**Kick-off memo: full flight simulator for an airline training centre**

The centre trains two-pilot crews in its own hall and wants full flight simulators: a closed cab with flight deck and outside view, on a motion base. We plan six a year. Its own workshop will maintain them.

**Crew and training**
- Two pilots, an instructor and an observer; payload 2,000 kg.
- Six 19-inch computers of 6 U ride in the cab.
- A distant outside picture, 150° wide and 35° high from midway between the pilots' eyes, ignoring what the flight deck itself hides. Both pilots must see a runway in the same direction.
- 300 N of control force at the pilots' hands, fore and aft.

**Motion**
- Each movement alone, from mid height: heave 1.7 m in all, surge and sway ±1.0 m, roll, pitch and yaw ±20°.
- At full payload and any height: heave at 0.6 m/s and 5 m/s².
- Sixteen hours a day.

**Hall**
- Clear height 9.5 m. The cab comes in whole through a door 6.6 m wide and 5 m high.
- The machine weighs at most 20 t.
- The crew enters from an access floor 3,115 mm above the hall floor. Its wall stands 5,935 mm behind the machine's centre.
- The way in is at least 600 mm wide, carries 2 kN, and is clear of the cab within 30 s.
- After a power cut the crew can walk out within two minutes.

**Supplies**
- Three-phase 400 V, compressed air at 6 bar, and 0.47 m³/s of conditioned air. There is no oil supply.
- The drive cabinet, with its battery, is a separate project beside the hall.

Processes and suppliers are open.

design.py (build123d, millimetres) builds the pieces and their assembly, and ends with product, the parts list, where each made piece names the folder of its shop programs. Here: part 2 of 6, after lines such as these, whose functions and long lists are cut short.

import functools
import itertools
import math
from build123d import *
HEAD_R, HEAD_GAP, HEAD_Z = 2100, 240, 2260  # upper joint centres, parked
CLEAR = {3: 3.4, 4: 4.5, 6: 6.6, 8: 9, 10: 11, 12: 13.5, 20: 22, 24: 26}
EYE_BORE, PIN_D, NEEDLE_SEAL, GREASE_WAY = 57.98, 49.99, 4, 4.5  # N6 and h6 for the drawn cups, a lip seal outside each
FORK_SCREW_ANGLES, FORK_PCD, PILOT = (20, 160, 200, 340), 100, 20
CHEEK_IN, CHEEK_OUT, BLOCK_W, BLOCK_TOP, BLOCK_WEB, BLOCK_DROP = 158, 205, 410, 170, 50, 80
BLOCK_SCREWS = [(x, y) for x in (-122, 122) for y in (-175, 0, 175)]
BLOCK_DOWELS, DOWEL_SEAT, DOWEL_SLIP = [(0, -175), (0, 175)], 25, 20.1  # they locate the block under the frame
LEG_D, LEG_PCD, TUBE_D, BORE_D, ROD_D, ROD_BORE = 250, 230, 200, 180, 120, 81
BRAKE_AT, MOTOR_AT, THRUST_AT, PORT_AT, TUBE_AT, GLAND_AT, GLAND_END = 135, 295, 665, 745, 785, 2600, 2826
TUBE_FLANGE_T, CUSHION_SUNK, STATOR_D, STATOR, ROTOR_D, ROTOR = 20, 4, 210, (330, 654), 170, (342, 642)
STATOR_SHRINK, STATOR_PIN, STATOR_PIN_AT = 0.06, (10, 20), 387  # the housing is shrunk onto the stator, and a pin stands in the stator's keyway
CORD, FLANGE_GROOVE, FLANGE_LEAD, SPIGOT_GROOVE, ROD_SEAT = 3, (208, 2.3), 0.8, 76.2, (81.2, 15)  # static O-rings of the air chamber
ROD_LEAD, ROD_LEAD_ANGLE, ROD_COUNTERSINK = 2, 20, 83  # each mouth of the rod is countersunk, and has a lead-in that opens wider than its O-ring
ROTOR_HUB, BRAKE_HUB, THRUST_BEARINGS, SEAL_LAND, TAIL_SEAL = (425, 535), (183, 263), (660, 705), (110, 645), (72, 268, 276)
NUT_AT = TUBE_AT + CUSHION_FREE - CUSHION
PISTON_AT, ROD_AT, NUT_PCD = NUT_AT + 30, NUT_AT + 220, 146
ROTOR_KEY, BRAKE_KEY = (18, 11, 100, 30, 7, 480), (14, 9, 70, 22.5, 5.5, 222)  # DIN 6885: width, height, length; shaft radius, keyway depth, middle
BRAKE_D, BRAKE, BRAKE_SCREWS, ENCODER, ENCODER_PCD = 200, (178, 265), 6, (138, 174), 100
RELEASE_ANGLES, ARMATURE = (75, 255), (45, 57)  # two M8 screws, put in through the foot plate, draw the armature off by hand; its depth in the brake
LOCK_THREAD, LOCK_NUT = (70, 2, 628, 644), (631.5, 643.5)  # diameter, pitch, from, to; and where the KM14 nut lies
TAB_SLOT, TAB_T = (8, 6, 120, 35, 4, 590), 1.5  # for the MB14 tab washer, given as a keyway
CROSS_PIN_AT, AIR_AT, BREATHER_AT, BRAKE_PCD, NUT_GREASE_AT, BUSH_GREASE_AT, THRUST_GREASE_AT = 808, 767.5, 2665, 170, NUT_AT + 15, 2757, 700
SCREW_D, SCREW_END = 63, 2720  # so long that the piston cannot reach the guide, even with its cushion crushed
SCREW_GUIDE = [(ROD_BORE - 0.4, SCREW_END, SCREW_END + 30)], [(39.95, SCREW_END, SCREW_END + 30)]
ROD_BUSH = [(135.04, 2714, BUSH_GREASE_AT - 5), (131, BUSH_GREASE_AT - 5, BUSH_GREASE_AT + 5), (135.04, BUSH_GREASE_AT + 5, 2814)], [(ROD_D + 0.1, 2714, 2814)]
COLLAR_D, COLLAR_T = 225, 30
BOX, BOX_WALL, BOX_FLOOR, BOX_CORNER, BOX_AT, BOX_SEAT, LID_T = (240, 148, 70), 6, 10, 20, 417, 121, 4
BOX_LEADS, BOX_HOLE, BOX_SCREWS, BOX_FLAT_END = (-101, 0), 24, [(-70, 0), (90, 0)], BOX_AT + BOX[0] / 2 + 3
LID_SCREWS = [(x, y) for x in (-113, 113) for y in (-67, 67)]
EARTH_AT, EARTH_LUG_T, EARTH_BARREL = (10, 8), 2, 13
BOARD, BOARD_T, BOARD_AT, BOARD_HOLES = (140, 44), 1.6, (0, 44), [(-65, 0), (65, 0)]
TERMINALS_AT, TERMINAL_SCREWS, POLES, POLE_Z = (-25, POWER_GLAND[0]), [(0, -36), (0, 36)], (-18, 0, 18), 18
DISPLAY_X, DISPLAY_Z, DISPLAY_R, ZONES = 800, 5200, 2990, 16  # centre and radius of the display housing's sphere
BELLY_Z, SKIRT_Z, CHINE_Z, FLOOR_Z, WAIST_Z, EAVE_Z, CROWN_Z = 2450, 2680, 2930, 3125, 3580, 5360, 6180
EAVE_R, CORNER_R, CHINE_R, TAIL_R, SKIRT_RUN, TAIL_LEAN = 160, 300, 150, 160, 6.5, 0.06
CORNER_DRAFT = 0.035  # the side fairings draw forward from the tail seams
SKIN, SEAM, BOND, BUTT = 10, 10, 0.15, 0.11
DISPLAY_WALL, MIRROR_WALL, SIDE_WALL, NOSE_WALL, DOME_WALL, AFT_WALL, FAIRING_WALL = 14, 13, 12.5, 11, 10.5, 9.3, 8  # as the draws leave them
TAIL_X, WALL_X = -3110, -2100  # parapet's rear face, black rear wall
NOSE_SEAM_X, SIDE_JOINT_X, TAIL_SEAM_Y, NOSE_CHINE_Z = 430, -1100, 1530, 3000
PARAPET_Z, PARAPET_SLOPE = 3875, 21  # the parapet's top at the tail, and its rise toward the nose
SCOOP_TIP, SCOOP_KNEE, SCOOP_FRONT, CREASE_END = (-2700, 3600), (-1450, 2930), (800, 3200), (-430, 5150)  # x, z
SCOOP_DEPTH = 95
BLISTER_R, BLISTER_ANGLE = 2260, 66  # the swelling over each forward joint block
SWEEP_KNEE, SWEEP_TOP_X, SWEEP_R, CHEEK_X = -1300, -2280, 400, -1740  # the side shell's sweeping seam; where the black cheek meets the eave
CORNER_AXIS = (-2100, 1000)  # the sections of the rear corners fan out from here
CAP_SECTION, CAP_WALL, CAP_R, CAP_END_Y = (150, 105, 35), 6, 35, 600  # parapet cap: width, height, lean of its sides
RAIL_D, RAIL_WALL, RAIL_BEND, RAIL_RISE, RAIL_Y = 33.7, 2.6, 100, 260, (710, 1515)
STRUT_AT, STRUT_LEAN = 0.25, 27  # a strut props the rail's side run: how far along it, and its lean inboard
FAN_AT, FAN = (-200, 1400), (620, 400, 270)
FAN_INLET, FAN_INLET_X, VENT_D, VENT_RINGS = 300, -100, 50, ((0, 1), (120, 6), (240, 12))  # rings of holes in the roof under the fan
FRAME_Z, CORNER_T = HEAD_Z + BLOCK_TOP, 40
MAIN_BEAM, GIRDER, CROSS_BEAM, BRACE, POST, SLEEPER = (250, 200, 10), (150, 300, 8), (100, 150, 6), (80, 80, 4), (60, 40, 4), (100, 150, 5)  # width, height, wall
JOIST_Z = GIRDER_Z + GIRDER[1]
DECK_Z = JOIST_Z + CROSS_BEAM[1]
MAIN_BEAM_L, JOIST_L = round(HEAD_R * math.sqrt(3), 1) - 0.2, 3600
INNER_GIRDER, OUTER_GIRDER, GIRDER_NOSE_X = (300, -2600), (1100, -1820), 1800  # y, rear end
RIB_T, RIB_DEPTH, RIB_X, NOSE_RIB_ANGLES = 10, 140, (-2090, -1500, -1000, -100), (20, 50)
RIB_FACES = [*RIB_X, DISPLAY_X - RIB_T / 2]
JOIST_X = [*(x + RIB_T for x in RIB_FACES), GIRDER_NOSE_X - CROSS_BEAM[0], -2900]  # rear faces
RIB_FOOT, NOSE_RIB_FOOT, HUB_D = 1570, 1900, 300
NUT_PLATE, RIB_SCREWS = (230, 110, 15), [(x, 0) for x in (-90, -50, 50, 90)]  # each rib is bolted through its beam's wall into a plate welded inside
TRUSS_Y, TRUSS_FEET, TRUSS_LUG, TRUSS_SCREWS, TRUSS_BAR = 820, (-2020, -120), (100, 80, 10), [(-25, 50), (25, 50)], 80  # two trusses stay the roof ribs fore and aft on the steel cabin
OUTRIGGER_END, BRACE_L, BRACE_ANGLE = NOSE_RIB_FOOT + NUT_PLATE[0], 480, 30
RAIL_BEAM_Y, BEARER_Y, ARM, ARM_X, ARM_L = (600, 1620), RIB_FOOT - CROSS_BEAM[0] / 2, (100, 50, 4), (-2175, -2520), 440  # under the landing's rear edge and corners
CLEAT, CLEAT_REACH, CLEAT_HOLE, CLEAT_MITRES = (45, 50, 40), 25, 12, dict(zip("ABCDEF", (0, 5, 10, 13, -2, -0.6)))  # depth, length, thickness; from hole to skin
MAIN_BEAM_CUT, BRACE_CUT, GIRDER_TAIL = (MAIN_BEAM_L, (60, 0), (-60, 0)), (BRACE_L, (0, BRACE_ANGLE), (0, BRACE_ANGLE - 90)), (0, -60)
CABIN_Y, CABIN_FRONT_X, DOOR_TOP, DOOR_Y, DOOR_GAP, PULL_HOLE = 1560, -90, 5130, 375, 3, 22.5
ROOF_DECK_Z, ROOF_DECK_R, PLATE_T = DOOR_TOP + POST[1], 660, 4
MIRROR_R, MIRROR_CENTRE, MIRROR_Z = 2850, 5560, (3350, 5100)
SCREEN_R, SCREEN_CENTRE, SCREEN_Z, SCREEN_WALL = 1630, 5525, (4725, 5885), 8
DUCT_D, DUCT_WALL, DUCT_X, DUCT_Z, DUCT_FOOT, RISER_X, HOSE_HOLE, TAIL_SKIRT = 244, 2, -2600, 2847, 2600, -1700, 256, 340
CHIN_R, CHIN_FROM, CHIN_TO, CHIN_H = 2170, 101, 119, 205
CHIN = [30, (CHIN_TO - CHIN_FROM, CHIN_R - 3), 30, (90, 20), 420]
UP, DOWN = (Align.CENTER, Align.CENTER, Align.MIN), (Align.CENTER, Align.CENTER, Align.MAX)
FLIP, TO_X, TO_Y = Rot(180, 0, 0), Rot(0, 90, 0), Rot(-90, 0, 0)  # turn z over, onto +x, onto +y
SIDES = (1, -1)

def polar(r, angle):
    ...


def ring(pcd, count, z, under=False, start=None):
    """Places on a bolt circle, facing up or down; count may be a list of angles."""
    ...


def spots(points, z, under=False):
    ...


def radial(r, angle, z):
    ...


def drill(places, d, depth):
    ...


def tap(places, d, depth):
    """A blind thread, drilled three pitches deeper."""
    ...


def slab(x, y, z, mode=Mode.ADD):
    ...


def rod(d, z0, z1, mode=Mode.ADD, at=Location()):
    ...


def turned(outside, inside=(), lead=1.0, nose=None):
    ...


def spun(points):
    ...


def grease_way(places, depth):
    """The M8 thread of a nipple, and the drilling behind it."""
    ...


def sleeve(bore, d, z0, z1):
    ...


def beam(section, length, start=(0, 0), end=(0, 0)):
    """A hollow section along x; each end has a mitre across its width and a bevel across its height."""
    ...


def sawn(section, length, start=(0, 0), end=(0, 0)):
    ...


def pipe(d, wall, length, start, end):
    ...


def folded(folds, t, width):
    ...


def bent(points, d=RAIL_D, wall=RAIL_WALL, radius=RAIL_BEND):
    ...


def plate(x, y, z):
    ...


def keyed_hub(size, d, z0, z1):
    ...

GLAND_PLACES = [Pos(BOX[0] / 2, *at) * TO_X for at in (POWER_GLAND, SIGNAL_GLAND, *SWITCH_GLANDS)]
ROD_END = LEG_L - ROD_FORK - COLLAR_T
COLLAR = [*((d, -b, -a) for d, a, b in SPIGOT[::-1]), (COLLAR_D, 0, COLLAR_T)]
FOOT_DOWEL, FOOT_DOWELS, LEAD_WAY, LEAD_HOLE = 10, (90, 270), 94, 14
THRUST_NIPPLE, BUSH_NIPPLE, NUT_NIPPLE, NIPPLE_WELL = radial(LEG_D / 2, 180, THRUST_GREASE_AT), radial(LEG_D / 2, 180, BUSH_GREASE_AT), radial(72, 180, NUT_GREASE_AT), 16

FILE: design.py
def make_screw_guide():
    with BuildPart() as part:
        turned(*SCREW_GUIDE)
        drill(ring(71, 4, SCREW_GUIDE[0][0][2]), CLEAR[4], 30)
    return part.part


BUSH_GREASE_HOLES = [radial(ROD_BUSH[0][1][0] / 2, angle, BUSH_GREASE_AT) for angle in range(60, 360, 120)]


def make_rod_bush():
    with BuildPart() as part:
        turned(*ROD_BUSH)
        drill(BUSH_GREASE_HOLES, GREASE_WAY, 10)
    return part.part


ROD_SEATS = (ROD_AT, ROD_AT + ROD_SEAT[1]), (ROD_END - ROD_SEAT[1], ROD_END)
ROD_MOUTH = ROD_SEAT[0] + 2 * ROD_LEAD * math.tan(math.radians(ROD_LEAD_ANGLE))


def make_piston_rod():
    with BuildPart() as part:
        rod(ROD_D, ROD_AT, ROD_END)
        rod(ROD_BORE, ROD_AT, ROD_END, Mode.SUBTRACT)  # honed tube
        for seat in ROD_SEATS:
            rod(ROD_SEAT[0], *seat, Mode.SUBTRACT)
        with Locations(Pos(0, 0, ROD_AT) * FLIP, Pos(0, 0, ROD_END)):
            Cone(ROD_SEAT[0] / 2, ROD_MOUTH / 2, ROD_LEAD, align=DOWN, mode=Mode.SUBTRACT)
            Cone(ROD_BORE / 2, ROD_COUNTERSINK / 2, (ROD_COUNTERSINK - ROD_BORE) / 2, align=DOWN, mode=Mode.SUBTRACT)
        tap(ring(FORK_PCD, FORK_SCREW_ANGLES, ROD_AT, under=True) + ring(FORK_PCD, FORK_SCREW_ANGLES, ROD_END), 12, 26)
    return part.part


def make_rod_collar():
    with BuildPart() as part:
        turned(COLLAR)
        drill(ring(FORK_PCD, FORK_SCREW_ANGLES, COLLAR_T), CLEAR[12], COLLAR_T)
        drill([Pos(0, 0, COLLAR_T)], PILOT, 22)
    return part.part


def make_stator():
    (a, b), r, bore = STATOR, (STATOR_D + STATOR_SHRINK) / 2, ROTOR_D / 2 + 1
    with BuildPart() as part:
        spun([(r, a + 1), (r, b), (bore + 2, b), (bore + 2, ROTOR[1]), (bore, ROTOR[1]), (bore, ROTOR[0]), (bore + 2, ROTOR[0]), (bore + 2, a), (r - 1, a)])
        slab((BOX_SEAT - STATOR_PIN[1] - 0.5, LEG_D), (-STATOR_PIN[0] / 2, STATOR_PIN[0] / 2), STATOR, Mode.SUBTRACT)
    return part.part


def make_rotor():
    """A drum of magnets on a keyed hub."""
    with BuildPart() as part:
        add(keyed_hub(ROTOR_KEY, ROTOR_D, *ROTOR))
        for span in zip(ROTOR, ROTOR_HUB):
            rod(ROTOR_D - 24, *sorted(span), Mode.SUBTRACT)
    return part.part


def make_brake():
    with BuildPart() as part:
        rod(BRAKE_D, *BRAKE)
        rod(80.4, *BRAKE, Mode.SUBTRACT)
        drill(ring(BRAKE_PCD, BRAKE_SCREWS, BRAKE[1]), CLEAR[8], BRAKE[1] - BRAKE[0])
        rod(20, *BRAKE, Mode.SUBTRACT, Pos(LEAD_WAY, 0))
        drill(ring(ENCODER_PCD, 2, BRAKE[0], under=True), 4, 10)
        for d, depth in zip((CLEAR[8], 8), ARMATURE):
            drill(ring(BRAKE_PCD, RELEASE_ANGLES, BRAKE[0], under=True), d, depth)
    return part.part


def make_encoder():
    with BuildPart() as part:
        rod(112, ENCODER[1], BRAKE[0])
        rod(80, *ENCODER)
        rod(44.4, *ENCODER, Mode.SUBTRACT)
        rod(50, ENCODER[1], BRAKE[0], Mode.SUBTRACT)
        drill(ring(ENCODER_PCD, 2, BRAKE[0]), CLEAR[4], 4)
    return part.part


def make_lock_nut():
    with BuildPart() as part:
        rod(92, *LOCK_NUT)
        rod(LOCK_THREAD[0], *LOCK_NUT, Mode.SUBTRACT)
        with Locations(*[Rot(0, 0, 90 * k) * Pos(46, 0, sum(LOCK_NUT) / 2) for k in range(4)]):
            Box(7, 8, 12, mode=Mode.SUBTRACT)
    return part.part


def make_tab_washer():
    """Its inner tab lies in the shaft's slot, and one outer tab is bent into a slot of the nut."""
    z, tab = (LOCK_NUT[1], LOCK_NUT[1] + TAB_T), (-3.9, 3.9)
    with BuildPart() as part:
        rod(85, *z)
        with Locations(*[Rot(0, 0, 30 * k) * Pos(45, 0, z[0]) for k in range(1, 12)]):
            Box(8, 7.8, TAB_T, align=UP)
        rod(70.2, *z, Mode.SUBTRACT)
        slab((31.2, 44.1), tab, z)
        slab((42.6, 44.1), tab, (z[0] - 5, z[1]))
    return part.part


SCREW_PLUG_TAPER_D = 20  # thread's major diameter, midway along
SCREW_PLUG_TAPER_PITCH = 1.5  # thread pitch
SCREW_PLUG_TAPER_L = 10  # length
SCREW_PLUG_TAPER_S = 10  # hexagon socket across flats
SCREW_PLUG_TAPER_SOCKET = 5  # socket depth


def make_screw_plug_taper_plug():
    with BuildPart() as plug:
        with Locations((0, 0, -SCREW_PLUG_TAPER_L / 2)):  # the thread tapers 1:16
            Cone(SCREW_PLUG_TAPER_D / 2 - SCREW_PLUG_TAPER_L / 64, SCREW_PLUG_TAPER_D / 2 + SCREW_PLUG_TAPER_L / 64, SCREW_PLUG_TAPER_L)
        chamfer(plug.edges().group_by(Axis.Z)[0] + plug.edges().group_by(Axis.Z)[-1], 0.6 * SCREW_PLUG_TAPER_PITCH)
        with BuildSketch():
            RegularPolygon(SCREW_PLUG_TAPER_S / 2, 6, major_radius=False)
        extrude(amount=-SCREW_PLUG_TAPER_SOCKET, mode=Mode.SUBTRACT)
    return plug.part


SHAFT_SEAL_D = 50  # shaft diameter
SHAFT_SEAL_OD = 72  # outer diameter, of the housing's bore
SHAFT_SEAL_W = 8  # width
SHAFT_SEAL_DUST = 0  # dust lips: 0 for type A, 1 for type AS


def make_shaft_seal_seal():
    r, h, w = SHAFT_SEAL_D / 2, (SHAFT_SEAL_OD - SHAFT_SEAL_D) / 2, SHAFT_SEAL_W  # h is the room between shaft and housing
    ring = [(0.93, 0), (1, 0.1), (1, 0.9), (0.93, 1), (0.76, 1), (0.72, 0.95), (0.72, 0.28)]
    # the lip touches the shaft at 0.72 of the width: steep (45 deg) on the oil side, shallow (25 deg) on the air side
    lip = [(0.3, 0.28), (0.25, 0.42), (0.3, 0.56), (0.3, 0.76), (0.36, 0.8), (0.36, 0.88), (0.3, 0.95), (0.23, 0.95), (0, 0.72), (0.205, 0.28), (0.22, 0)]
    with BuildPart() as seal:
        with BuildSketch(Plane.XZ):
            with BuildLine():
                Polyline(*[(r + a * h, b * w) for a, b in ring], *[(r + a * w, b * w) for a, b in lip], close=True)
            make_face()
            with Locations((r + 0.34 * w, 0.66 * w)):
                Circle(0.07 * w)  # the garter spring, in its groove, a little to the air side of the edge
            if SHAFT_SEAL_DUST:
                with BuildLine():
                    Polyline(*[(r + a * w, b * w) for a, b in [(0.25, 0.02), (0.25, 0.2), (0, 0.1), (0, 0.04)]], close=True)
                make_face()
        revolve(axis=Axis.Z)
    return seal.part


def make_ball_screw():
    with BuildPart() as part:
        turned([(49.98, 778, 835), (SCREW_D, 835, SCREW_END), (40, SCREW_END, SCREW_END + 30)])
        drill([radial(25, 0, CROSS_PIN_AT)], PILOT, 50)
    return part.part


def make_ball_nut():
    with BuildPart() as part:
        rod(168, NUT_AT, PISTON_AT)
        rod(124.96, PISTON_AT, PISTON_AT + 150)
        rod(SCREW_D + 0.06, NUT_AT, ROD_AT, Mode.SUBTRACT)
        drill(ring(NUT_PCD, 6, NUT_AT, under=True), 20, 13)
        drill(ring(NUT_PCD, 6, NUT_AT, under=True), CLEAR[12], 30)
        rod(NIPPLE_WELL, 0, 20, Mode.SUBTRACT, NUT_NIPPLE)
        grease_way([NUT_NIPPLE], 45)
    return part.part


def make_retract_cushion():
    """As the parked leg squeezes it; the cross hole passes the air and the screw's cross pin."""
    with BuildPart() as part:
        rod(172, TUBE_AT - CUSHION_SUNK, NUT_AT)
        rod(110, TUBE_AT - CUSHION_SUNK, NUT_AT, Mode.SUBTRACT)
        drill([radial(90, 0, CROSS_PIN_AT)], 24, 180)
    return part.part


def make_terminal_box():
    with BuildPart() as part:
        Box(*BOX, align=UP)
        with BuildSketch(Plane.XY.offset(BOX_FLOOR)):
            RectangleRounded(BOX[0] - 2 * BOX_WALL, BOX[1] - 2 * BOX_WALL, BOX_CORNER)
        extrude(amount=BOX[2], mode=Mode.SUBTRACT)
        drill(spots([BOX_LEADS], BOX_FLOOR), BOX_HOLE, BOX_FLOOR)
        drill(spots([*BOX_SCREWS, EARTH_AT], BOX_FLOOR), CLEAR[6], BOX_FLOOR)
        drill([Pos(*BOARD_AT) * p for p in spots(BOARD_HOLES, BOX_FLOOR)], 3, BOX_FLOOR)
        drill([Pos(*TERMINALS_AT) * p for p in spots(TERMINAL_SCREWS, BOX_FLOOR)], 4, BOX_FLOOR)
        tap(spots(LID_SCREWS, BOX[2]), 4, 10)
        drill(GLAND_PLACES[:1], 32, BOX_WALL)  # M32 x 1.5
        drill(GLAND_PLACES[1:], 16, BOX_WALL)  # M16 x 1.5
    return part.part


def make_box_lid():
    with BuildPart() as part:
        Box(*BOX[:2], LID_T, align=UP)
        drill(spots(LID_SCREWS, LID_T), CLEAR[4], LID_T)
    return part.part


def make_brake_board():
    with BuildPart() as part:
        Box(*BOARD, BOARD_T, align=UP)
        drill(spots(BOARD_HOLES, BOARD_T), 3.2, BOARD_T)
    return part.part


def make_motor_terminals():
    """The cores go in from both sides, and are clamped from above."""
    with BuildPart() as part:
        Box(30, 82, 4, align=UP)
        Box(30, 60, 30, align=UP)
        drill(spots(TERMINAL_SCREWS, 4), CLEAR[4], 4)
        drill([Pos(0, y, POLE_Z) * TO_X * end * Pos(0, 0, 15) for y in POLES for end in (Location(), FLIP)], 8, 12)
        drill(spots([(8 * s, y) for y in POLES for s in SIDES], 30), 7, 4)
    return part.part


def make_earth_lug():
    with BuildPart() as part:
        rod(12, 0, EARTH_LUG_T)
        slab((0, EARTH_BARREL), (-4, 4), (0, EARTH_LUG_T))
        rod(9, 0, 20, at=Pos(EARTH_BARREL, 0))
        drill([Pos(EARTH_BARREL, 0, 20)], 6.2, 12)
        drill([Pos(0, 0, EARTH_LUG_T)], 6.4, EARTH_LUG_T)
    return part.part


# ---------------------------------------------------------------- the lines of the cab
def ramp(t, ease):
    """Nothing below zero and t above it, with a round knee."""
    return 0 if t < -ease else t if t > ease else (t + ease) ** 2 / (4 * ease)


def greater(a, b, ease):
    return a + ramp(b - a, ease)


def lesser(a, b, ease):
    return a - ramp(a - b, ease)


def above(x, z, a, b):
    """How far x, z lies above the line from a to b."""
    return ((z - a[1]) * (b[0] - a[0]) - (x - a[0]) * (b[1] - a[1])) / math.dist(a, b)


def bowl(x, z):
    """Half breadth of the display sphere, and of the side shell that tapers aft from it."""
    return math.sqrt(DISPLAY_R ** 2 - (z - DISPLAY_Z) ** 2) - (DISPLAY_X - x) ** 2 / 19000


def flank(x, z):
    """Half breadth of the cab's side: the bowl, flared above the crease, and the fairing with its scoop."""
    aft = (DISPLAY_X - x) / (DISPLAY_X - TAIL_X)
    crease = above(x, z, SCOOP_TIP, CREASE_END)
    fairing = 2490 - 0.125 * ramp(DISPLAY_X - 300 - x, 300) + 0.17 * (z - 3200) - (0.42 - 0.36 * aft) * ramp(3250 - z, 400)
    scoop = lesser(0.42 * above(x, z, SCOOP_KNEE, SCOOP_FRONT), 0.3 * above(x, z, SCOOP_TIP, SCOOP_KNEE), 60)
    scoop = ramp(lesser(lesser(scoop, -0.16 * crease, 20), SCOOP_DEPTH, 50), 18)
    return greater(bowl(x, z) + 0.1 * ramp(crease, 50), fairing - scoop, 50)


def tuck(z):
    """How far the skirt has turned in below the chine: an arc, then a shallow slope."""
    drop, arc = max(CHINE_Z - z, 0), CHINE_R * math.sin(math.atan(SKIRT_RUN))
    return CHINE_R - math.sqrt(CHINE_R ** 2 - min(drop, arc) ** 2) + SKIRT_RUN * max(drop - arc, 0)


def breadth(x, z):
    """Half breadth aft of the nose seam, where the skirt turns in under the chine."""
    return flank(x, z) - tuck(z)


def nose_radius(x, y, z):
    """Radius of the nose fairing: a bowl with a step under the display housing, which runs out into the flank."""
    angle = math.degrees(math.atan2(y, max(x - DISPLAY_X, 0)))
    t = min(max((90 - angle) / 24, 0), 1)
    step = lesser(2490 + 0.27 * (z - 3200) - 0.3 * ramp(3100 - z, 300), 2520 - 0.8 * (z - WAIST_Z), 95)
    side = flank(min(x, DISPLAY_X), z)
    round_bottom = side + (step - side) * t * t * (3 - 2 * t) - 0.5 * ramp(2720 - z, 200)
    blister = BLISTER_R - 16 * ramp(BLISTER_ANGLE - angle, 6) - 0.8 * ramp(2480 - z, 80) - ramp(DISPLAY_X - x, 1) ** 2 / (2 * BLISTER_R)
    return greater(round_bottom, blister, 70)


def tail(z):
    """x of the rear face, which leans a little and turns in under the chine."""
    return TAIL_X + TAIL_LEAN * (PARAPET_Z - z) + tuck(z)


def body_skin(x, y, z):
    """How far a point lies outside the sides and the rounded rear corners."""
    r = CORNER_R
    a, b = y - breadth(min(x, DISPLAY_X), z) + r, tail(z) + CORNER_DRAFT * (y - TAIL_SEAM_Y) - x + r
    return (math.hypot(a, b) if a > 0 and b > 0 else max(a, b)) - r


def nose_skin(x, y, z):
    """How far a point lies outside the nose fairing."""
    return math.hypot(max(x - DISPLAY_X, 0), y) - nose_radius(x, y, z)


def roof_radius(x):
    """Radius of the roof's arch, which is tangent to both eaves."""
    run, rise = breadth(x, EAVE_Z) - EAVE_R, CROWN_Z - EAVE_Z
    return (run ** 2 + rise ** 2 - EAVE_R ** 2) / (2 * (rise - EAVE_R))


def parapet(x):
    return PARAPET_Z + (x - TAIL_X) * math.tan(math.radians(PARAPET_SLOPE))


def spread(a, b, step):
    count = max(round(abs(b - a) / step), 1)
    return [a + (b - a) * k / count for k in range(count + 1)]


def levels(z0, z1, step=40):
    """Heights at even steps along a section, closer where it turns in under the chine."""
    heights = [z1]
    while heights[-1] > z0:
        z = heights[-1]
        while math.hypot(heights[-1] - z, tuck(z) - tuck(heights[-1])) < step:
            z -= 0.05 if z < CHINE_Z else 1
        heights.append(z)
    return heights[::-1]


def on_skin(skin, station, z, inset=0):
    """The point of a section (x, y, bearing) at height z, inset below the outer face."""
    (x, y, angle), low, high = station, 0, 3500
    c, s = polar(1, angle)
    at = lambda r, side=0, up=0: skin(x + r * c - side * s, y + r * s + side * c, z + up)
    for _ in range(26):
        r = (low + high) / 2
        low, high = (low, r) if at(r) > 0 else (r, high)
    out, side, up = at(r + 0.2) - at(r - 0.2), at(r, 0.2) - at(r, -0.2), at(r, 0, 0.2) - at(r, 0, -0.2)
    back = inset * math.hypot(out, side, up) / (out ** 2 + up ** 2)
    return Vector(x + (r - back * out) * c, y + (r - back * out) * s, z - back * up)


def section_line(skin, station, heights, inset, chine=0):
    """One curve, or two that meet just over the chine."""
    k = sum(z < chine for z in heights)
    return [Edge.make_spline([on_skin(skin, station, z, inset) for z in run], parameters=list(range(len(run)))) for run in (heights[:k + 1], heights[k:]) if len(run) > 1]


def band(outer, inner):
    return Wire([*outer, Edge.make_line(outer[-1] @ 1, inner[-1] @ 1), *inner[::-1], Edge.make_line(inner[0] @ 0, outer[0] @ 0)])


def lofted(skin, stations, heights, wall, chine=0):
    """The wall through a row of sections."""
    return Solid.make_loft([band(*(section_line(skin, s, heights, inset, chine) for inset in (0, wall))) for s in stations], ruled=True)


def abeam(x0, x1, step=80):
    return [(x, CORNER_AXIS[1], 90) for x in spread(x0, x1, step)]


def roof_line(x, inset, start=0.0, end=0.0):
    """Eave and arch at x, in the plane of that section; start and end run it on by so many radians."""
    big, centre = roof_radius(x), breadth(x, EAVE_Z) - EAVE_R
    meet = math.asin(centre / (big - EAVE_R))
    arc = lambda y, z, r, a, b: Edge.make_three_point_arc(*((y + r * math.sin(t), z + r * math.cos(t)) for t in (a, (a + b) / 2, b)))
    return [arc(centre, EAVE_Z, EAVE_R - inset, math.pi / 2 + start, meet), arc(0, CROWN_Z - big, big - inset, meet, -end)]


def sphere_line(radius, z0, z1, more=0, centre=DISPLAY_Z):
    """The meridian of a sphere of the display; more runs it on by so many degrees at each end."""
    low, high = (math.degrees(math.asin((z - centre) / radius)) for z in (z0, z1))
    return [Edge.make_three_point_arc(*(Vector(0, centre) + Vector(polar(radius, angle)) for angle in (low - more, (low + high) / 2, high + more)))]


def dome_line(inset):
    """The meridian of the display's roof: round the eave, then over the arch."""
    return roof_line(DISPLAY_X, inset)


CORNER = [(*CORNER_AXIS, a) for a in [*spread(92, 116, 2), *spread(117, 147, 1), 149, 151, 154]]
NOSE = [(x, 0, 90) for x in spread(NOSE_SEAM_X - 50, DISPLAY_X - 35, 35)] + [(DISPLAY_X, 0, a) for a in [*spread(90, 51, 0.9), *spread(50, -2, 2)]]
NOSE_LINES = nose_skin, NOSE, spread(BELLY_Z - 40, WAIST_Z + 40, 30), NOSE_WALL, NOSE_CHINE_Z
FAIRING_LINES = body_skin, abeam(500, CORNER_AXIS[0], 30) + CORNER, levels(SKIRT_Z, WAIST_Z + 40), FAIRING_WALL, CHINE_Z
PARAPET_LINES = body_skin, abeam(-1100, CORNER_AXIS[0], 50) + CORNER, levels(WAIST_Z - 80, 4300), AFT_WALL
FORE_LINES = body_skin, abeam(900, -1200, 100), levels(WAIST_Z - 40, EAVE_Z + 60), SIDE_WALL
AFT_LINES = body_skin, abeam(-1050, -2350, 50), levels(WAIST_Z - 40, EAVE_Z + 60), AFT_WALL
FAR = (-7000, 7000)


# ---------------------------------------------------------------- shells
def sweep_line(gap):
    """x, z of the seam under the side shell: level, then round the knee and up to the parapet; gap moves it square to itself."""
    rise = math.atan2(parapet(SWEEP_TOP_X) - WAIST_Z, SWEEP_KNEE - SWEEP_TOP_X)
    centre = SWEEP_KNEE + SWEEP_R * math.tan(rise / 2)
    knee = [(centre - (SWEEP_R - gap) * math.sin(t), WAIST_Z + SWEEP_R - (SWEEP_R - gap) * math.cos(t)) for t in (0, rise / 2, rise)]
    run = (parapet(knee[2][0]) - knee[2][1]) / (math.tan(rise) + math.tan(math.radians(PARAPET_SLOPE)))
    return [*knee, (knee[2][0] - run, parapet(knee[2][0] - run))]


CHEEK_FOOT = (WALL_X + 25, parapet(WALL_X + 25))
AFT_OUTLINE = [(SIDE_JOINT_X, WAIST_Z + SEAM), *sweep_line(SEAM), CHEEK_FOOT, (CHEEK_X, EAVE_Z), (SIDE_JOINT_X, EAVE_Z)]
CHEEK_OUTLINE = [(WALL_X, CHEEK_FOOT[1] + SEAM), (CHEEK_FOOT[0] + 2.8, CHEEK_FOOT[1] + SEAM), (CHEEK_X - 0.3, EAVE_Z), (WALL_X, EAVE_Z)]
PARAPET_OUTLINE = [(TAIL_X - 50, WAIST_Z + BOND), (sweep_line(0)[1][0], WAIST_Z + BOND), *sweep_line(0)[1:], (TAIL_X - 50, parapet(TAIL_X - 50))]


def butted(x, y, z):
    """Sets a shell off from its neighbours by so many half joints."""
    return Pos(x * BUTT, y * BUTT, z * BUTT)


def mirrored(piece):
    with BuildPart() as part:
        add(piece)
        mirror(about=Plane.XZ, mode=Mode.REPLACE)
    return part.part


def quadrant(outer, inner):
    """A quarter turn of the wall between two meridians; each sphere is kept as several zones of the one true surface."""
    zoned = lambda arcs: [arc.trim(n / ZONES, (n + 1) / ZONES) for arc in arcs for n in range(ZONES)]
    with BuildPart() as part:
        revolve(Plane.XZ * Face(band(zoned(outer), zoned(inner))), Axis.Z, 90, clean=False)
    return part.part


def make_display_housing():
    return quadrant(*(sphere_line(DISPLAY_R - inset, WAIST_Z + SEAM, EAVE_Z) for inset in (0, DISPLAY_WALL)))


def make_mirror():
    return quadrant(*(sphere_line(MIRROR_R - inset, *MIRROR_Z, centre=MIRROR_CENTRE) for inset in (0, MIRROR_WALL)))


def make_screen():
    return quadrant(*(sphere_line(SCREEN_R - inset, *SCREEN_Z, centre=SCREEN_CENTRE) for inset in (0, SCREEN_WALL)))


def make_display_roof():
    return quadrant(dome_line(0), dome_line(DOME_WALL))


@functools.cache
def roof(x0, x1, wall):
    with BuildPart() as part:
        add(Solid.make_loft([Plane.YZ.offset(x) * band(roof_line(x, 0), roof_line(x, wall)) for x in roof_stations(x0, x1)], ruled=True))
    return part.part


def roof_stations(x0, x1):
    return [x0, *(x for x in range(-2000, DISPLAY_X, 100) if x0 + 30 < x < x1 - 30), x1]


def roof_height(x, y, inset=0):
    return CROWN_Z - roof_radius(x) + math.sqrt((roof_radius(x) - inset) ** 2 - y ** 2)


def fan_place():
    """The roof's tangent plane under the extract fan."""
    on_roof = lambda x, y: Vector(x, y, roof_height(x, y))
    x, y = FAN_AT
    along, over = on_roof(x + 1, y) - on_roof(x - 1, y), on_roof(x, y + 1) - on_roof(x, y - 1)
    return Plane(on_roof(x, y) + Vector(0, 0, 0.7), x_dir=along, z_dir=along.cross(over)).location


def roof_vents():
    return [fan_place() * Pos(FAN_INLET_X, 0, 0) * hole for pcd, count in VENT_RINGS for hole in ring(pcd, count, 2)]


def make_roof_left():
    with BuildPart() as part:
        add(roof(CHEEK_X, DISPLAY_X, SKIN))
        drill(roof_vents(), VENT_D, 2 * SKIN)
    return part.part


@functools.cache
def make_brow_left():
    return roof(WALL_X, CHEEK_X, AFT_WALL)


@functools.cache
def make_nose_fairing_left():
    with BuildPart() as part:
        add(lofted(*NOSE_LINES))
        slab((NOSE_SEAM_X + SEAM, FAR[1]), (0.05, FAR[1]), (BELLY_Z, WAIST_Z), Mode.INTERSECT)
    return part.part


@functools.cache
def make_side_fairing_left():
    with BuildPart() as part:
        add(lofted(*FAIRING_LINES))
        slab((FAR[0], NOSE_SEAM_X), (TAIL_SEAM_Y, FAR[1]), (0, WAIST_Z), Mode.INTERSECT)
    return part.part


@functools.cache
def make_side_shell_left():
    with BuildPart() as part:
        add(lofted(*FORE_LINES))
        slab((SIDE_JOINT_X + BOND - BUTT, DISPLAY_X - 0.1), (0, FAR[1]), (WAIST_Z + SEAM, EAVE_Z), Mode.INTERSECT)
    return part.part


@functools.cache
def make_side_wing_left():
    with BuildPart() as part:
        add(lofted(*AFT_LINES))
        with BuildSketch(Plane.XZ) as outline:
            with BuildLine():
                ThreePointArc(*AFT_OUTLINE[1:4])
                Polyline(*AFT_OUTLINE[3:], *AFT_OUTLINE[:2])
            make_face()
            fillet(outline.vertices().sort_by_distance(CHEEK_FOOT)[0], 4)
        extrude(amount=FAR[1], both=True, mode=Mode.INTERSECT)
    return part.part


def trimmed(lines, outline):
    with BuildPart() as part:
        add(lofted(*lines))
        with BuildSketch(Plane.XZ.offset(-TAIL_SEAM_Y)):
            Polygon(*outline, align=None)
        extrude(amount=FAR[1], dir=(0, 1, 0), mode=Mode.INTERSECT)
    return part.part


@functools.cache
def make_cheek_left():
    return trimmed(AFT_LINES, CHEEK_OUTLINE)


@functools.cache
def make_parapet_left():
    return trimmed(PARAPET_LINES, PARAPET_OUTLINE)


def tail_line(inset):
    """x, z down the rear face, round the chine and along the skirt."""
    lean, slope = (math.degrees(math.atan(run)) for run in (TAIL_LEAN, TAIL_LEAN + SKIRT_RUN))
    centre = Vector(tail(CHINE_Z), CHINE_Z) + Vector(polar(TAIL_R, lean))
    a, b, c = (centre - Vector(polar(TAIL_R - inset, angle)) for angle in (lean, (lean + slope) / 2, slope))
    return [Edge.make_line(a + Vector(polar(240, lean + 90)), a), Edge.make_three_point_arc(a, b, c), Edge.make_line(c, c + Vector(polar(240, slope - 90)))]


def make_tail_fairing():
    with BuildPart() as part:
        extrude(Plane.XZ * Face(band(tail_line(0), tail_line(SKIN))), TAIL_SEAM_Y - SEAM, both=True)
        slab((FAR[0], DUCT_X - TAIL_SKIRT / 2), FAR, (0, DECK_Z - 0.05), Mode.INTERSECT)
    return part.part


def skirt_place():
    """The flat of the skirt, where the tail fairing ends."""
    run, x, end = TAIL_LEAN + SKIRT_RUN, DUCT_X - TAIL_SKIRT / 2, tail_line(0)[-1] @ 1
    return Plane((x + 0.05, 0, end.Y + (end.X - x) / run), x_dir=(run, 0, -1), z_dir=(1, 0, run)).location


def make_tail_skirt():
    with BuildPart() as part:
        slab((0, TAIL_SKIRT), (SEAM - TAIL_SEAM_Y, TAIL_SEAM_Y - SEAM), (0, SKIN))
        drill([Pos(TAIL_SKIRT / 2 + 1, 0, SKIN)], HOSE_HOLE, SKIN)
    return part.part


TAIL_PLACE = Plane((tail(DECK_Z), 0, DECK_Z), x_dir=(0, 1, 0), z_dir=(1, 0, TAIL_LEAN)).location
CAP_PLACE = Pos(TAIL_X, 0, PARAPET_Z + BOND) * Rot(0, -PARAPET_SLOPE, 0)


def make_tail_panel():
    return plate((0, TAIL_SEAM_Y - SEAM - CAP_END_Y), (0, PARAPET_Z - DECK_Z + 1.2), (0, SKIN))


def cap_run(x):
    return (x - TAIL_X) / math.cos(math.radians(PARAPET_SLOPE))


@functools.cache
def cap_plan():
    """The parapet's outer edge in its sloping plane: the rear corner, and the front end."""
    (a, p), (b, q) = ((cap_run(x), breadth(x, parapet(x)) + 3) for x in (-2800, -2200))
    return [(u, p + (q - p) * (u - a) / (b - a)) for u in (0, cap_run(WALL_X) - 2)]


def cap_section(inset, below=0):
    w, h, lean = CAP_SECTION
    side = lambda z: inset * math.hypot(1, lean / h) + lean * z / h
    with BuildSketch() as section:
        Polygon((side(-below), -below), (w - side(-below), -below), (w - side(h - inset), h - inset), (side(h - inset), h - inset), align=None)
        fillet(section.vertices().group_by(Axis.Y)[-1], CAP_R - inset)
    return section.sketch

def cap_sweep(section, past=0):
    corner, front = (Vector(p) for p in cap_plan())
    with BuildLine() as path:
        FilletPolyline((0, CAP_END_Y - past), corner, front + (front - corner).normalized() * 120, radius=CORNER_R)
    return Solid.sweep((Plane.XZ.offset(past - CAP_END_Y) * section).face(), path.wire())


def cap_length(start, end):
    """The side's sweeping seam runs on over the cap, and parts it in two."""
    with BuildPart() as part:
        add(cap_sweep(cap_section(0) - cap_section(CAP_WALL, 5)))
        slab((start, end), FAR, FAR, Mode.INTERSECT)
    return part.part


@functools.cache
def make_parapet_cap_left():
    return cap_length(FAR[0], cap_run(SWEEP_TOP_X))


@functools.cache
def make_cap_end_left():
    return cap_length(cap_run(SWEEP_TOP_X) + SEAM, cap_plan()[1][0])


@functools.cache
def rail_points():
    """The handrail's corners: up from the floor beside the gate, round the parapet, and down onto the cap."""
    (_, y0), (u1, y1) = cap_plan()
    middle, slope = CAP_SECTION[0] / 2, (y1 - y0) / u1
    over = lambda u, rise: (CAP_PLACE * Pos(u, y0 + slope * u - middle * math.hypot(1, slope), rise)).position
    corner = over(middle + (RAIL_RISE - CAP_SECTION[1]) * math.tan(math.radians(PARAPET_SLOPE)), RAIL_RISE)
    rear = corner.X + 130
    return [Vector(rear, RAIL_Y[0], FLOOR_Z + PLATE_T), Vector(rear, RAIL_Y[0], corner.Z), Vector(rear, corner.Y, corner.Z), over(u1 - 230, RAIL_RISE), over(u1 - 230, CAP_SECTION[1] + BOND)]


def make_handrail_left():
    return bent(rail_points())


def make_handrail_right():
    return bent([(p.X, -p.Y, p.Z) for p in rail_points()])


def make_stanchion():
    return sleeve(RAIL_D - 2 * RAIL_WALL, RAIL_D, 0, rail_points()[1].Z - RAIL_D / 2 - rail_points()[0].Z)


def make_rail_foot():
    return sleeve(12, 70, 0, PLATE_T)


@functools.cache
def strut_cut():
    """The place of the left strut, from the floor up and square to the rail, and its length and bevel."""
    a, b = rail_points()[2:4]
    along = (b - a).normalized()
    up = along.cross(Vector(0, 0, 1)).cross(along).normalized().rotate(Axis((0, 0, 0), along), -STRUT_LEAN)
    top = a + (b - a) * STRUT_AT - up * RAIL_D / 2
    length = (top.Z - FLOOR_Z) / up.Z
    place = Plane(top - up * length, x_dir=up, z_dir=up.cross(Vector(0, 0, 1)).cross(up)).location
    return place, length, (0, -up.get_angle(Vector(0, 0, 1)))


def make_rail_strut():
    return pipe(RAIL_D, RAIL_WALL, *strut_cut()[1:], (0, 0))


def make_roof_right():
    return mirrored(roof(CHEEK_X, DISPLAY_X, SKIN))


def make_brow_right():
    return mirrored(make_brow_left())


def make_nose_fairing_right():
    return mirrored(make_nose_fairing_left())


def make_side_fairing_right():
    return mirrored(make_side_fairing_left())


def make_side_shell_right():
    return mirrored(make_side_shell_left())


def make_side_wing_right():
    return mirrored(make_side_wing_left())


def make_cheek_right():
    return mirrored(make_cheek_left())


def make_parapet_right():
    return mirrored(make_parapet_left())


def make_parapet_cap_right():
    return mirrored(make_parapet_cap_left())


def make_cap_end_right():
    return mirrored(make_cap_end_left())


def wall_edge(skin, stations, z0, z1, wall=SKIN):
    """Distance out and height of an edge that is bonded inside the skin and clears it at each of the sections."""
    def reach(station, z):
        level = z
        for _ in range(3):
            point = on_skin(skin, station, level, wall + BOND)
            level += z - point.Z
        return math.hypot(point.X - station[0], point.Y - station[1])
    return [(min(reach(s, z) for s in stations), z) for z in spread(z0, z1, 30)]


def rear_wall(y0, y1, z0):
    with BuildPart() as part:
        with BuildSketch():
            with BuildLine():
                arch = roof_line(WALL_X, SKIN + BOND)
                edge = wall_edge(body_skin, [(WALL_X, 0, 90)], FLOOR_Z, EAVE_Z - 20)
                Spline(*edge)
                Line(edge[-1], arch[0] @ 0)
                add(arch)
                Polyline(arch[1] @ 1, (0, FLOOR_Z), edge[0])
            make_face()
            mirror(about=Plane.YZ)
        extrude(amount=SKIN, dir=(0, 0, 1))
        slab((y0, y1), (z0, FAR[1]), FAR, Mode.INTERSECT)
    return part.part


def make_rear_wall():
    return rear_wall(CABIN_Y + DOOR_GAP, FAR[1], 0)


def make_rear_header():
    with BuildPart() as part:
        add(rear_wall(DOOR_GAP - CABIN_Y, CABIN_Y - DOOR_GAP, ROOF_DECK_Z))
        mounting_holes("header", SKIN, across(WALL_X, 1))
        drill([Pos(0, STATUS_Z, SKIN)], 20, SKIN)
    return part.part


def across(x, side):
    """Stands a flat piece across the cab, on the left or the right, with its rear face at x."""
    return Plane((x + RIB_T * (side < 0), 0, 0), x_dir=(0, side, 0), z_dir=(side, 0, 0)).location


# ---------------------------------------------------------------- ribs and moving frame
RIB_TOP = EAVE_Z + BUTT


class Cleat:
    """A block on a face (1 or -1) of a left rib. line(offset) gives two points of its skin, in a plane so far from the rib's middle; the skin lies to their right."""

    def __init__(self, skin, line, face=1, gap=0.05):
        self.skin, self.face, half = skin, face, CLEAT[2] / 2
        (a, b), (c, d) = ([Vector(p) for p in line(face * (RIB_T / 2 + offset))] for offset in (0, CLEAT[2]))
        self.out, middle = (b + d - a - c).normalized().cross(Vector(0, 0, 1)), (a + b + c + d) / 4
        slope = math.degrees(math.atan((c + d - a - b).dot(self.out) / (4 * half)))
        self.kind = min(CLEAT_MITRES, key=lambda kind: abs(CLEAT_MITRES[kind] - slope))
        rise = half * math.tan(math.radians(CLEAT_MITRES[self.kind]))
        touch = min((p - middle).dot(self.out) + lift for p, lift in ((a, rise), (b, rise), (c, -rise), (d, -rise)))
        self.screw = middle + self.out * (touch - gap - CLEAT_REACH)

    def place(self, side):
        return Plane(self.screw, x_dir=self.out, z_dir=(0, 0, self.face * side)).location * Pos(0, 0, (RIB_T + CLEAT[2]) / 2)


def ends(middle):
    return middle - CLEAT[1] / 2, middle + CLEAT[1] / 2


def side_cleats(rib, skin, wall, *heights, face=1):
    line = lambda z: lambda offset: [tuple(on_skin(body_skin, (RIB_FACES[rib] + RIB_T / 2 + offset, 0, 90), end, wall))[1:] for end in ends(z)]
    return [Cleat(f"{skin} @-1", line(z), face, BUTT if wall == SIDE_WALL else 0) for z in heights]


def roof_cleats(rib, skin, wall, *breadths, face=1):
    line = lambda y: lambda offset: [(end, roof_height(RIB_FACES[rib] + RIB_T / 2 + offset, end, wall)) for end in ends(y)[::-1]]
    return [Cleat(f"{skin} @-1", line(y), face, -BUTT) for y in breadths]


def nose_cleats(angle, gap, *heights):
    def point(z, offset):
        at = on_skin(nose_skin, (DISPLAY_X + polar(offset, angle - 90)[0], polar(offset, angle - 90)[1], angle), z, NOSE_WALL)
        return (at - Vector(DISPLAY_X, 0)).dot(Vector(polar(1, angle))), at.Z
    return [Cleat("Nose fairing @-1", lambda offset: [point(end, offset) for end in ends(z)], gap=gap) for z in heights]


def arc_cleats(skin, arc, *shares, way=1, gap=-BUTT):
    """So far along the meridian of a shell of revolution; way -1 is its outside, which bulges toward the cleat."""
    line = lambda share: lambda offset: [(math.sqrt(p.X ** 2 - offset ** 2), p.Y) for s in ends(share * arc.length)[::way] for p in [arc @ (s / arc.length)]]
    bulge = (CLEAT[1] ** 2 + CLEAT[2] ** 2) / (8 * arc.radius) * (way < 0)
    return [Cleat(f"{skin}-#", line(share), gap=gap + bulge) for share in shares]


def display_cleats(angle, gap):
    return [*nose_cleats(angle, gap, 3050, 3290), *arc_cleats("Display housing", *sphere_line(DISPLAY_R - DISPLAY_WALL, WAIST_Z + SEAM, EAVE_Z), 0.07, 0.5, 0.93),
            *arc_cleats("Mirror", *sphere_line(MIRROR_R, *MIRROR_Z, centre=MIRROR_CENTRE), 0.07, 0.5, 0.88, way=-1, gap=0)]


def tail_cleats():
    panel = lambda z: lambda _: [(-tail(end) - SKIN * math.hypot(1, TAIL_LEAN), end) for end in ends(z)]
    corner = lambda z, wall: lambda offset: [(-p.X, p.Z) for end in ends(z) for p in [on_skin(body_skin, (WALL_X, RAIL_Y[1] + offset, 180), end, wall)]]
    return [*(Cleat("Tail panel-#", panel(z), -1) for z in (3420, 3800)), Cleat("Side fairing @-1", corner(3300, FAIRING_WALL)), Cleat("Parapet @-1", corner(3720, AFT_WALL))]


@functools.cache
def cleats():
    """The cleats of each rib on the left, where its skins are nearly flat."""
    return {"Wall rib A": [*side_cleats(0, "Side fairing", FAIRING_WALL, 3420), *side_cleats(0, "Parapet", AFT_WALL, 3970), *side_cleats(0, "Cheek", AFT_WALL, 4450, 5050)],
            "Wall rib B": [*side_cleats(1, "Side fairing", FAIRING_WALL, 3110, 3380), *side_cleats(1, "Side wing", AFT_WALL, 4010, 4650, 5250)],
            "Wall rib C": side_cleats(2, "Side shell", SIDE_WALL, 4030, 4680),
            "Wall rib D": [*side_cleats(3, "Side fairing", FAIRING_WALL, 3010, 3510), *side_cleats(3, "Side shell", SIDE_WALL, 3800, 4500, 5250)],
            "Wall rib E": [*display_cleats(90, -BUTT), *side_cleats(4, "Side shell", SIDE_WALL, 4000, 4650, 5310, face=-1)],
            "Nose rib": display_cleats(NOSE_RIB_ANGLES[0], BOND),
            "Roof rib A": roof_cleats(0, "Brow", AFT_WALL, 200, 2100),
            **{f"Roof rib {c}": roof_cleats(n, "Roof", SKIN, 150, 900) for n, c in enumerate("BCD", 1)},
            "Dome rib": [*arc_cleats("Display roof", dome_line(DOME_WALL)[1], 0.06, 0.71),
                         *arc_cleats("Screen", *sphere_line(SCREEN_R, *SCREEN_Z, centre=SCREEN_CENTRE), 0.975, way=-1, gap=0)],
            "Parapet rib": tail_cleats()}


def cleat_holes(rib):
    drill([Pos(cleat.screw) * Pos(0, 0, RIB_T) for cleat in cleats()[rib]], 8, RIB_T)


def cleat(kind):
    """The screw lies along z, and the bonded face looks toward +x."""
    depth, length, t = CLEAT
    with BuildPart() as part:
        slab((CLEAT_REACH - depth, depth), (-length / 2, length / 2), (-t / 2, t / 2))
        split(bisect_by=Plane((CLEAT_REACH, 0, 0), z_dir=(1, 0, -math.tan(math.radians(CLEAT_MITRES[kind])))), keep=Keep.BOTTOM)
        drill([Pos(0, 0, t / 2)], CLEAT_HOLE, t)
    return part.part


def make_cleat_a():
    return cleat("A")


def make_cleat_b():
    return cleat("B")


def make_cleat_c():
    return cleat("C")


def make_cleat_d():
    return cleat("D")


def make_cleat_e():
    return cleat("E")


def make_cleat_f():
    return cleat("F")


def wall_rib(name, foot, outer, inner):
    """A rib from the joists to the eave: outer is the edge behind the skins, inner three points on its free edge."""
    with BuildPart() as part:
        with BuildSketch():
            with BuildLine():
                for edge, following in zip(outer, [*outer[1:], inner]):
                    Spline(*edge)
                    Line(edge[-1], following[0])
                ThreePointArc(*inner)
                Polyline(inner[-1], *[(foot + 250, DECK_Z)] * (inner[-1][0] > foot + 250), (foot, DECK_Z), (foot, JOIST_Z), outer[0][0])
            make_face()
        extrude(amount=RIB_T, dir=(0, 0, 1))
        drill(spots([(foot + NUT_PLATE[0] / 2 + y, (JOIST_Z + DECK_Z) / 2 + z) for y, z in RIB_SCREWS], RIB_T), CLEAR[12], RIB_T)
        cleat_holes(name)
    return part.part


def side_rib(letter):
    x = RIB_X["ABCD".index(letter)]
    panels = (JOIST_Z, WAIST_Z - 4, FAIRING_WALL), (WAIST_Z - 1, RIB_TOP, SIDE_WALL if x > SIDE_JOINT_X else AFT_WALL)
    edges = [wall_edge(body_skin, [(x, 0, 90), (x + RIB_T, 0, 90)], *panel) for panel in panels]
    return wall_rib(f"Wall rib {letter}", RIB_FOOT, edges, [(breadth(x, z) - depth, z) for z, depth in ((RIB_TOP, RIB_DEPTH), (4300, RIB_DEPTH + 40), (3300, RIB_DEPTH + 100))])


def display_rib(name, foot, stations, wall=NOSE_WALL):
    sphere = lambda r, z, centre: (math.sqrt(r ** 2 - (z - centre) ** 2), z)
    fairing = wall_edge(nose_skin, stations, JOIST_Z, WAIST_Z + 2, wall - BUTT)
    bowl_edge = [sphere(DISPLAY_R - DISPLAY_WALL - 0.45 + BUTT, z, DISPLAY_Z) for z in spread(WAIST_Z + SEAM - 2, RIB_TOP, 60)]
    return wall_rib(name, foot, [fairing, bowl_edge], [sphere(MIRROR_R + 2, z, MIRROR_CENTRE) for z in (RIB_TOP, 4400, MIRROR_Z[0])])


def roof_rib(name, x, wall=SKIN, inner_end=0.0):
    with BuildPart() as part:
        extrude(Face(band(roof_line(x, wall + BOND - BUTT), roof_line(x, RIB_DEPTH))), RIB_T, dir=(0, 0, 1))
        slab((inner_end, FAR[1]), FAR, FAR, Mode.INTERSECT)
        cleat_holes(name)
    return part.part


def make_wall_rib_a():
    return side_rib("A")


def make_wall_rib_b():
    return side_rib("B")


def make_wall_rib_c():
    return side_rib("C")


def make_wall_rib_d():
    return side_rib("D")


def make_wall_rib_e():
    return display_rib("Wall rib E", RIB_FOOT, [(RIB_FACES[4], 0, 90), (DISPLAY_X, 0, 89.7)])


def make_nose_rib():
    return display_rib("Nose rib", NOSE_RIB_FOOT, [(DISPLAY_X, 0, NOSE_RIB_ANGLES[0])], NOSE_WALL + 0.1)


def make_roof_rib_a():
    return roof_rib("Roof rib A", RIB_X[0], AFT_WALL)


def make_roof_rib_b():
    return roof_rib("Roof rib B", RIB_X[1])


def make_roof_rib_c():
    return roof_rib("Roof rib C", RIB_X[2])


def make_roof_rib_d():
    return roof_rib("Roof rib D", RIB_X[3])


def make_dome_rib():
    """A notch takes the screen's upper margin."""
    rim = math.sqrt(SCREEN_R ** 2 - (SCREEN_Z[1] - SCREEN_CENTRE) ** 2)
    with BuildPart() as part:
        add(roof_rib("Dome rib", DISPLAY_X, DOME_WALL, HUB_D / 2))
        with BuildSketch():
            with Locations((rim - 1, SCREEN_Z[1] - 40)):
                SlotOverall(100, 28, rotation=90)
        extrude(amount=RIB_T, mode=Mode.SUBTRACT)
    return part.part


def make_parapet_rib():
    """It stands between an upright of the handrail and the tail panel; x runs aft."""
    upright, top = RAIL_D / 2 - rail_points()[0].X, PARAPET_Z - 30
    with BuildPart() as part:
        with BuildSketch():
            Polygon((upright + 25, FLOOR_Z), *((-tail(z) - SKIN - 2, z) for z in (FLOOR_Z, top)), (upright, top), (upright, FLOOR_Z + 25), align=None)
        extrude(amount=RIB_T)
        cleat_holes("Parapet rib")
    return part.part


def make_dome_hub():
    return sleeve(HUB_D - 20, HUB_D, 0, 120)


def make_roof_truss():
    """A purlin on two braced legs, in x and z. It is notched round the middle ribs, and butts on the first rib and the dome's."""
    under = lambda x, depth: (x, round(roof_height(x, TRUSS_Y) - depth))
    first, last, foot, (rear, front), half = RIB_FACES[0] + RIB_T, RIB_FACES[-1], DECK_TOP + 20, TRUSS_FEET, TRUSS_LUG[0] / 2
    apex, chord = (rear + front) / 2, RIB_DEPTH + TRUSS_BAR
    with BuildPart() as part:
        with BuildSketch():
            Polygon(under(last, RIB_DEPTH - 10), *(under(x, 40) for x in (last, apex, first)), under(first, RIB_DEPTH), (rear - half, foot), (rear + half, foot), (rear + half, foot + 60),
                    under(apex, chord), (front - half, foot + 60), (front - half, foot), (front + half, foot), under(front + half, chord), align=None)
            with BuildSketch(mode=Mode.SUBTRACT) as windows:
                for x, s in ((rear - half + TRUSS_BAR, 1), (front + half - TRUSS_BAR, -1)):
                    Polygon(*[(x, foot + 2 * TRUSS_BAR), under(apex - 2 * s * TRUSS_BAR, chord), under(x, chord)][::s], align=None)
                fillet(windows.vertices(), 20)
            with Locations(*[under(x + RIB_T / 2, RIB_DEPTH + 6) for x in RIB_X[1:]]):
                Rectangle(RIB_T + 0.2, RIB_DEPTH, align=(Align.CENTER, Align.MIN), mode=Mode.SUBTRACT)
        extrude(amount=RIB_T)
        drill(spots([(x + u, DECK_TOP + v) for x in TRUSS_FEET for u, v in TRUSS_SCREWS], RIB_T), CLEAR[10], RIB_T)
    return part.part


def make_truss_lug():
    length, height, t = TRUSS_LUG
    with BuildPart() as part:
        slab((-length / 2, length / 2), (0, height), (-t, 0))
        drill(spots(TRUSS_SCREWS, 0), 8, t)
    return part.part


def make_corner_plate():
    half = [(CHEEK_OUT, BLOCK_W / 2), (0, BLOCK_W / 2 + 20), (-350, 400)]
    with BuildPart() as part:
        with BuildSketch():
            Polygon(*half, *[(x, -y) for x, y in half[::-1]], align=None)
        extrude(amount=CORNER_T)
        drill(spots(BLOCK_SCREWS, CORNER_T), 20, CORNER_T)
        drill(spots(BLOCK_DOWELS, CORNER_T), DOWEL_SLIP, CORNER_T)
    return part.part


BELLY_SCREWS = [(x, 60) for x in (-1050, -350, 350, 1050)]  # along each main beam from its middle, and inward


def make_main_beam():
    with BuildPart() as part:
        beam(MAIN_BEAM, *MAIN_BEAM_CUT)
        drill(spots([(MAIN_BEAM_L / 2 + x, y) for x, y in BELLY_SCREWS], -MAIN_BEAM[1] / 2, under=True), 8, MAIN_BEAM[2])
    return part.part


def make_belly_cover():
    """A third of the belly, with its rows of vent slots."""
    edge, tip = HEAD_R / 2 + 80, HEAD_R - 355
    half = [polar(tip, 59.9), (edge, (tip - edge / 2) / math.sin(math.radians(60)))]
    with BuildPart() as part:
        with BuildSketch():
            Polygon((4, 0), *[(x, -y) for x, y in half], *half[::-1], align=None)
            with Locations(*[(x, y) for x, reach in ((380, 450), (800, 1050)) for y in spread(-reach, reach, 300)]):
                SlotOverall(140, 36, rotation=90, mode=Mode.SUBTRACT)
        extrude(amount=3)
        drill(spots([(HEAD_R / 2 - y, x) for x, y in BELLY_SCREWS], 3), CLEAR[8], 3)
    return part.part


def make_nose_belly():
    edge, rim = HEAD_R / 2 + 85, 1935
    with BuildPart() as part:
        with BuildSketch():
            with BuildLine():
                arc = ThreePointArc(*(Vector(DISPLAY_X, 0) + Vector(polar(rim, a)) for a in (-70, 0, 70)))
                Polyline(arc @ 1, (1260, 1270), (edge, 1270), (edge, -1270), (1260, -1270), arc @ 0)
            make_face()
        extrude(amount=4)
    return part.part


def make_chin_plate():
    root = lambda x: (x, (HEAD_R / 2 + 85 + x / 2) / math.sin(math.radians(60)))
    with BuildPart() as part:
        with BuildSketch():
            with BuildLine():
                arc = ThreePointArc(*(Vector(DISPLAY_X, 0) + Vector(polar(CHIN_R + 6, a)) for a in (CHIN_FROM - 1, 110, CHIN_TO + 1.6)))
                Polyline(arc @ 1, root(0), root((arc @ 0).X), arc @ 0)
            make_face()
        extrude(amount=4, dir=(0, 0, 1))
    return part.part


def make_chin():
    return folded(CHIN, 3, CHIN_H)


def make_inner_girder():
    return sawn(GIRDER, GIRDER_NOSE_X - INNER_GIRDER[1], GIRDER_TAIL)


def make_outer_girder():
    return sawn(GIRDER, GIRDER_NOSE_X - OUTER_GIRDER[1], GIRDER_TAIL)


def make_joist():
    with BuildPart() as part:
        beam(CROSS_BEAM, JOIST_L)
        drill([Pos(JOIST_L / 2 + s * (RIB_FOOT + NUT_PLATE[0] / 2 + y), CROSS_BEAM[0] / 2, z) * TO_Y for s in SIDES for y, z in RIB_SCREWS], CLEAR[12], CROSS_BEAM[2])
    return part.part


def make_nut_plate():
    with BuildPart() as part:
        Box(*NUT_PLATE, align=DOWN)
        drill(spots(RIB_SCREWS, 0), 12, NUT_PLATE[2])
    return part.part


def outrigger_start(angle):
    return (GIRDER_NOSE_X - DISPLAY_X + (RIB_T + CROSS_BEAM[0]) / 2 * math.sin(math.radians(angle))) / math.cos(math.radians(angle))


def outrigger_cut(angle):
    return OUTRIGGER_END - outrigger_start(angle), (angle, 0)


def outrigger(angle):
    with BuildPart() as part:
        beam(CROSS_BEAM, *outrigger_cut(angle))
        drill([Pos(NOSE_RIB_FOOT + NUT_PLATE[0] / 2 + y - outrigger_start(angle), -CROSS_BEAM[0] / 2, z) * TO_Y * FLIP for y, z in RIB_SCREWS], CLEAR[12], CROSS_BEAM[2])
    return part.part


def make_inner_outrigger():
    return outrigger(NOSE_RIB_ANGLES[0])


def make_outer_outrigger():
    return outrigger(NOSE_RIB_ANGLES[1])


def make_knee_brace():
    return sawn(BRACE, *BRACE_CUT)


def make_rail_beam():
    return sawn(CROSS_BEAM, RAIL_BEAM_Y[1] - RAIL_BEAM_Y[0])


def make_landing_bearer():
    return sawn(CROSS_BEAM, JOIST_X[0] - JOIST_X[-1] - CROSS_BEAM[0])


def make_landing_arm():
    return sawn(ARM, ARM_L)
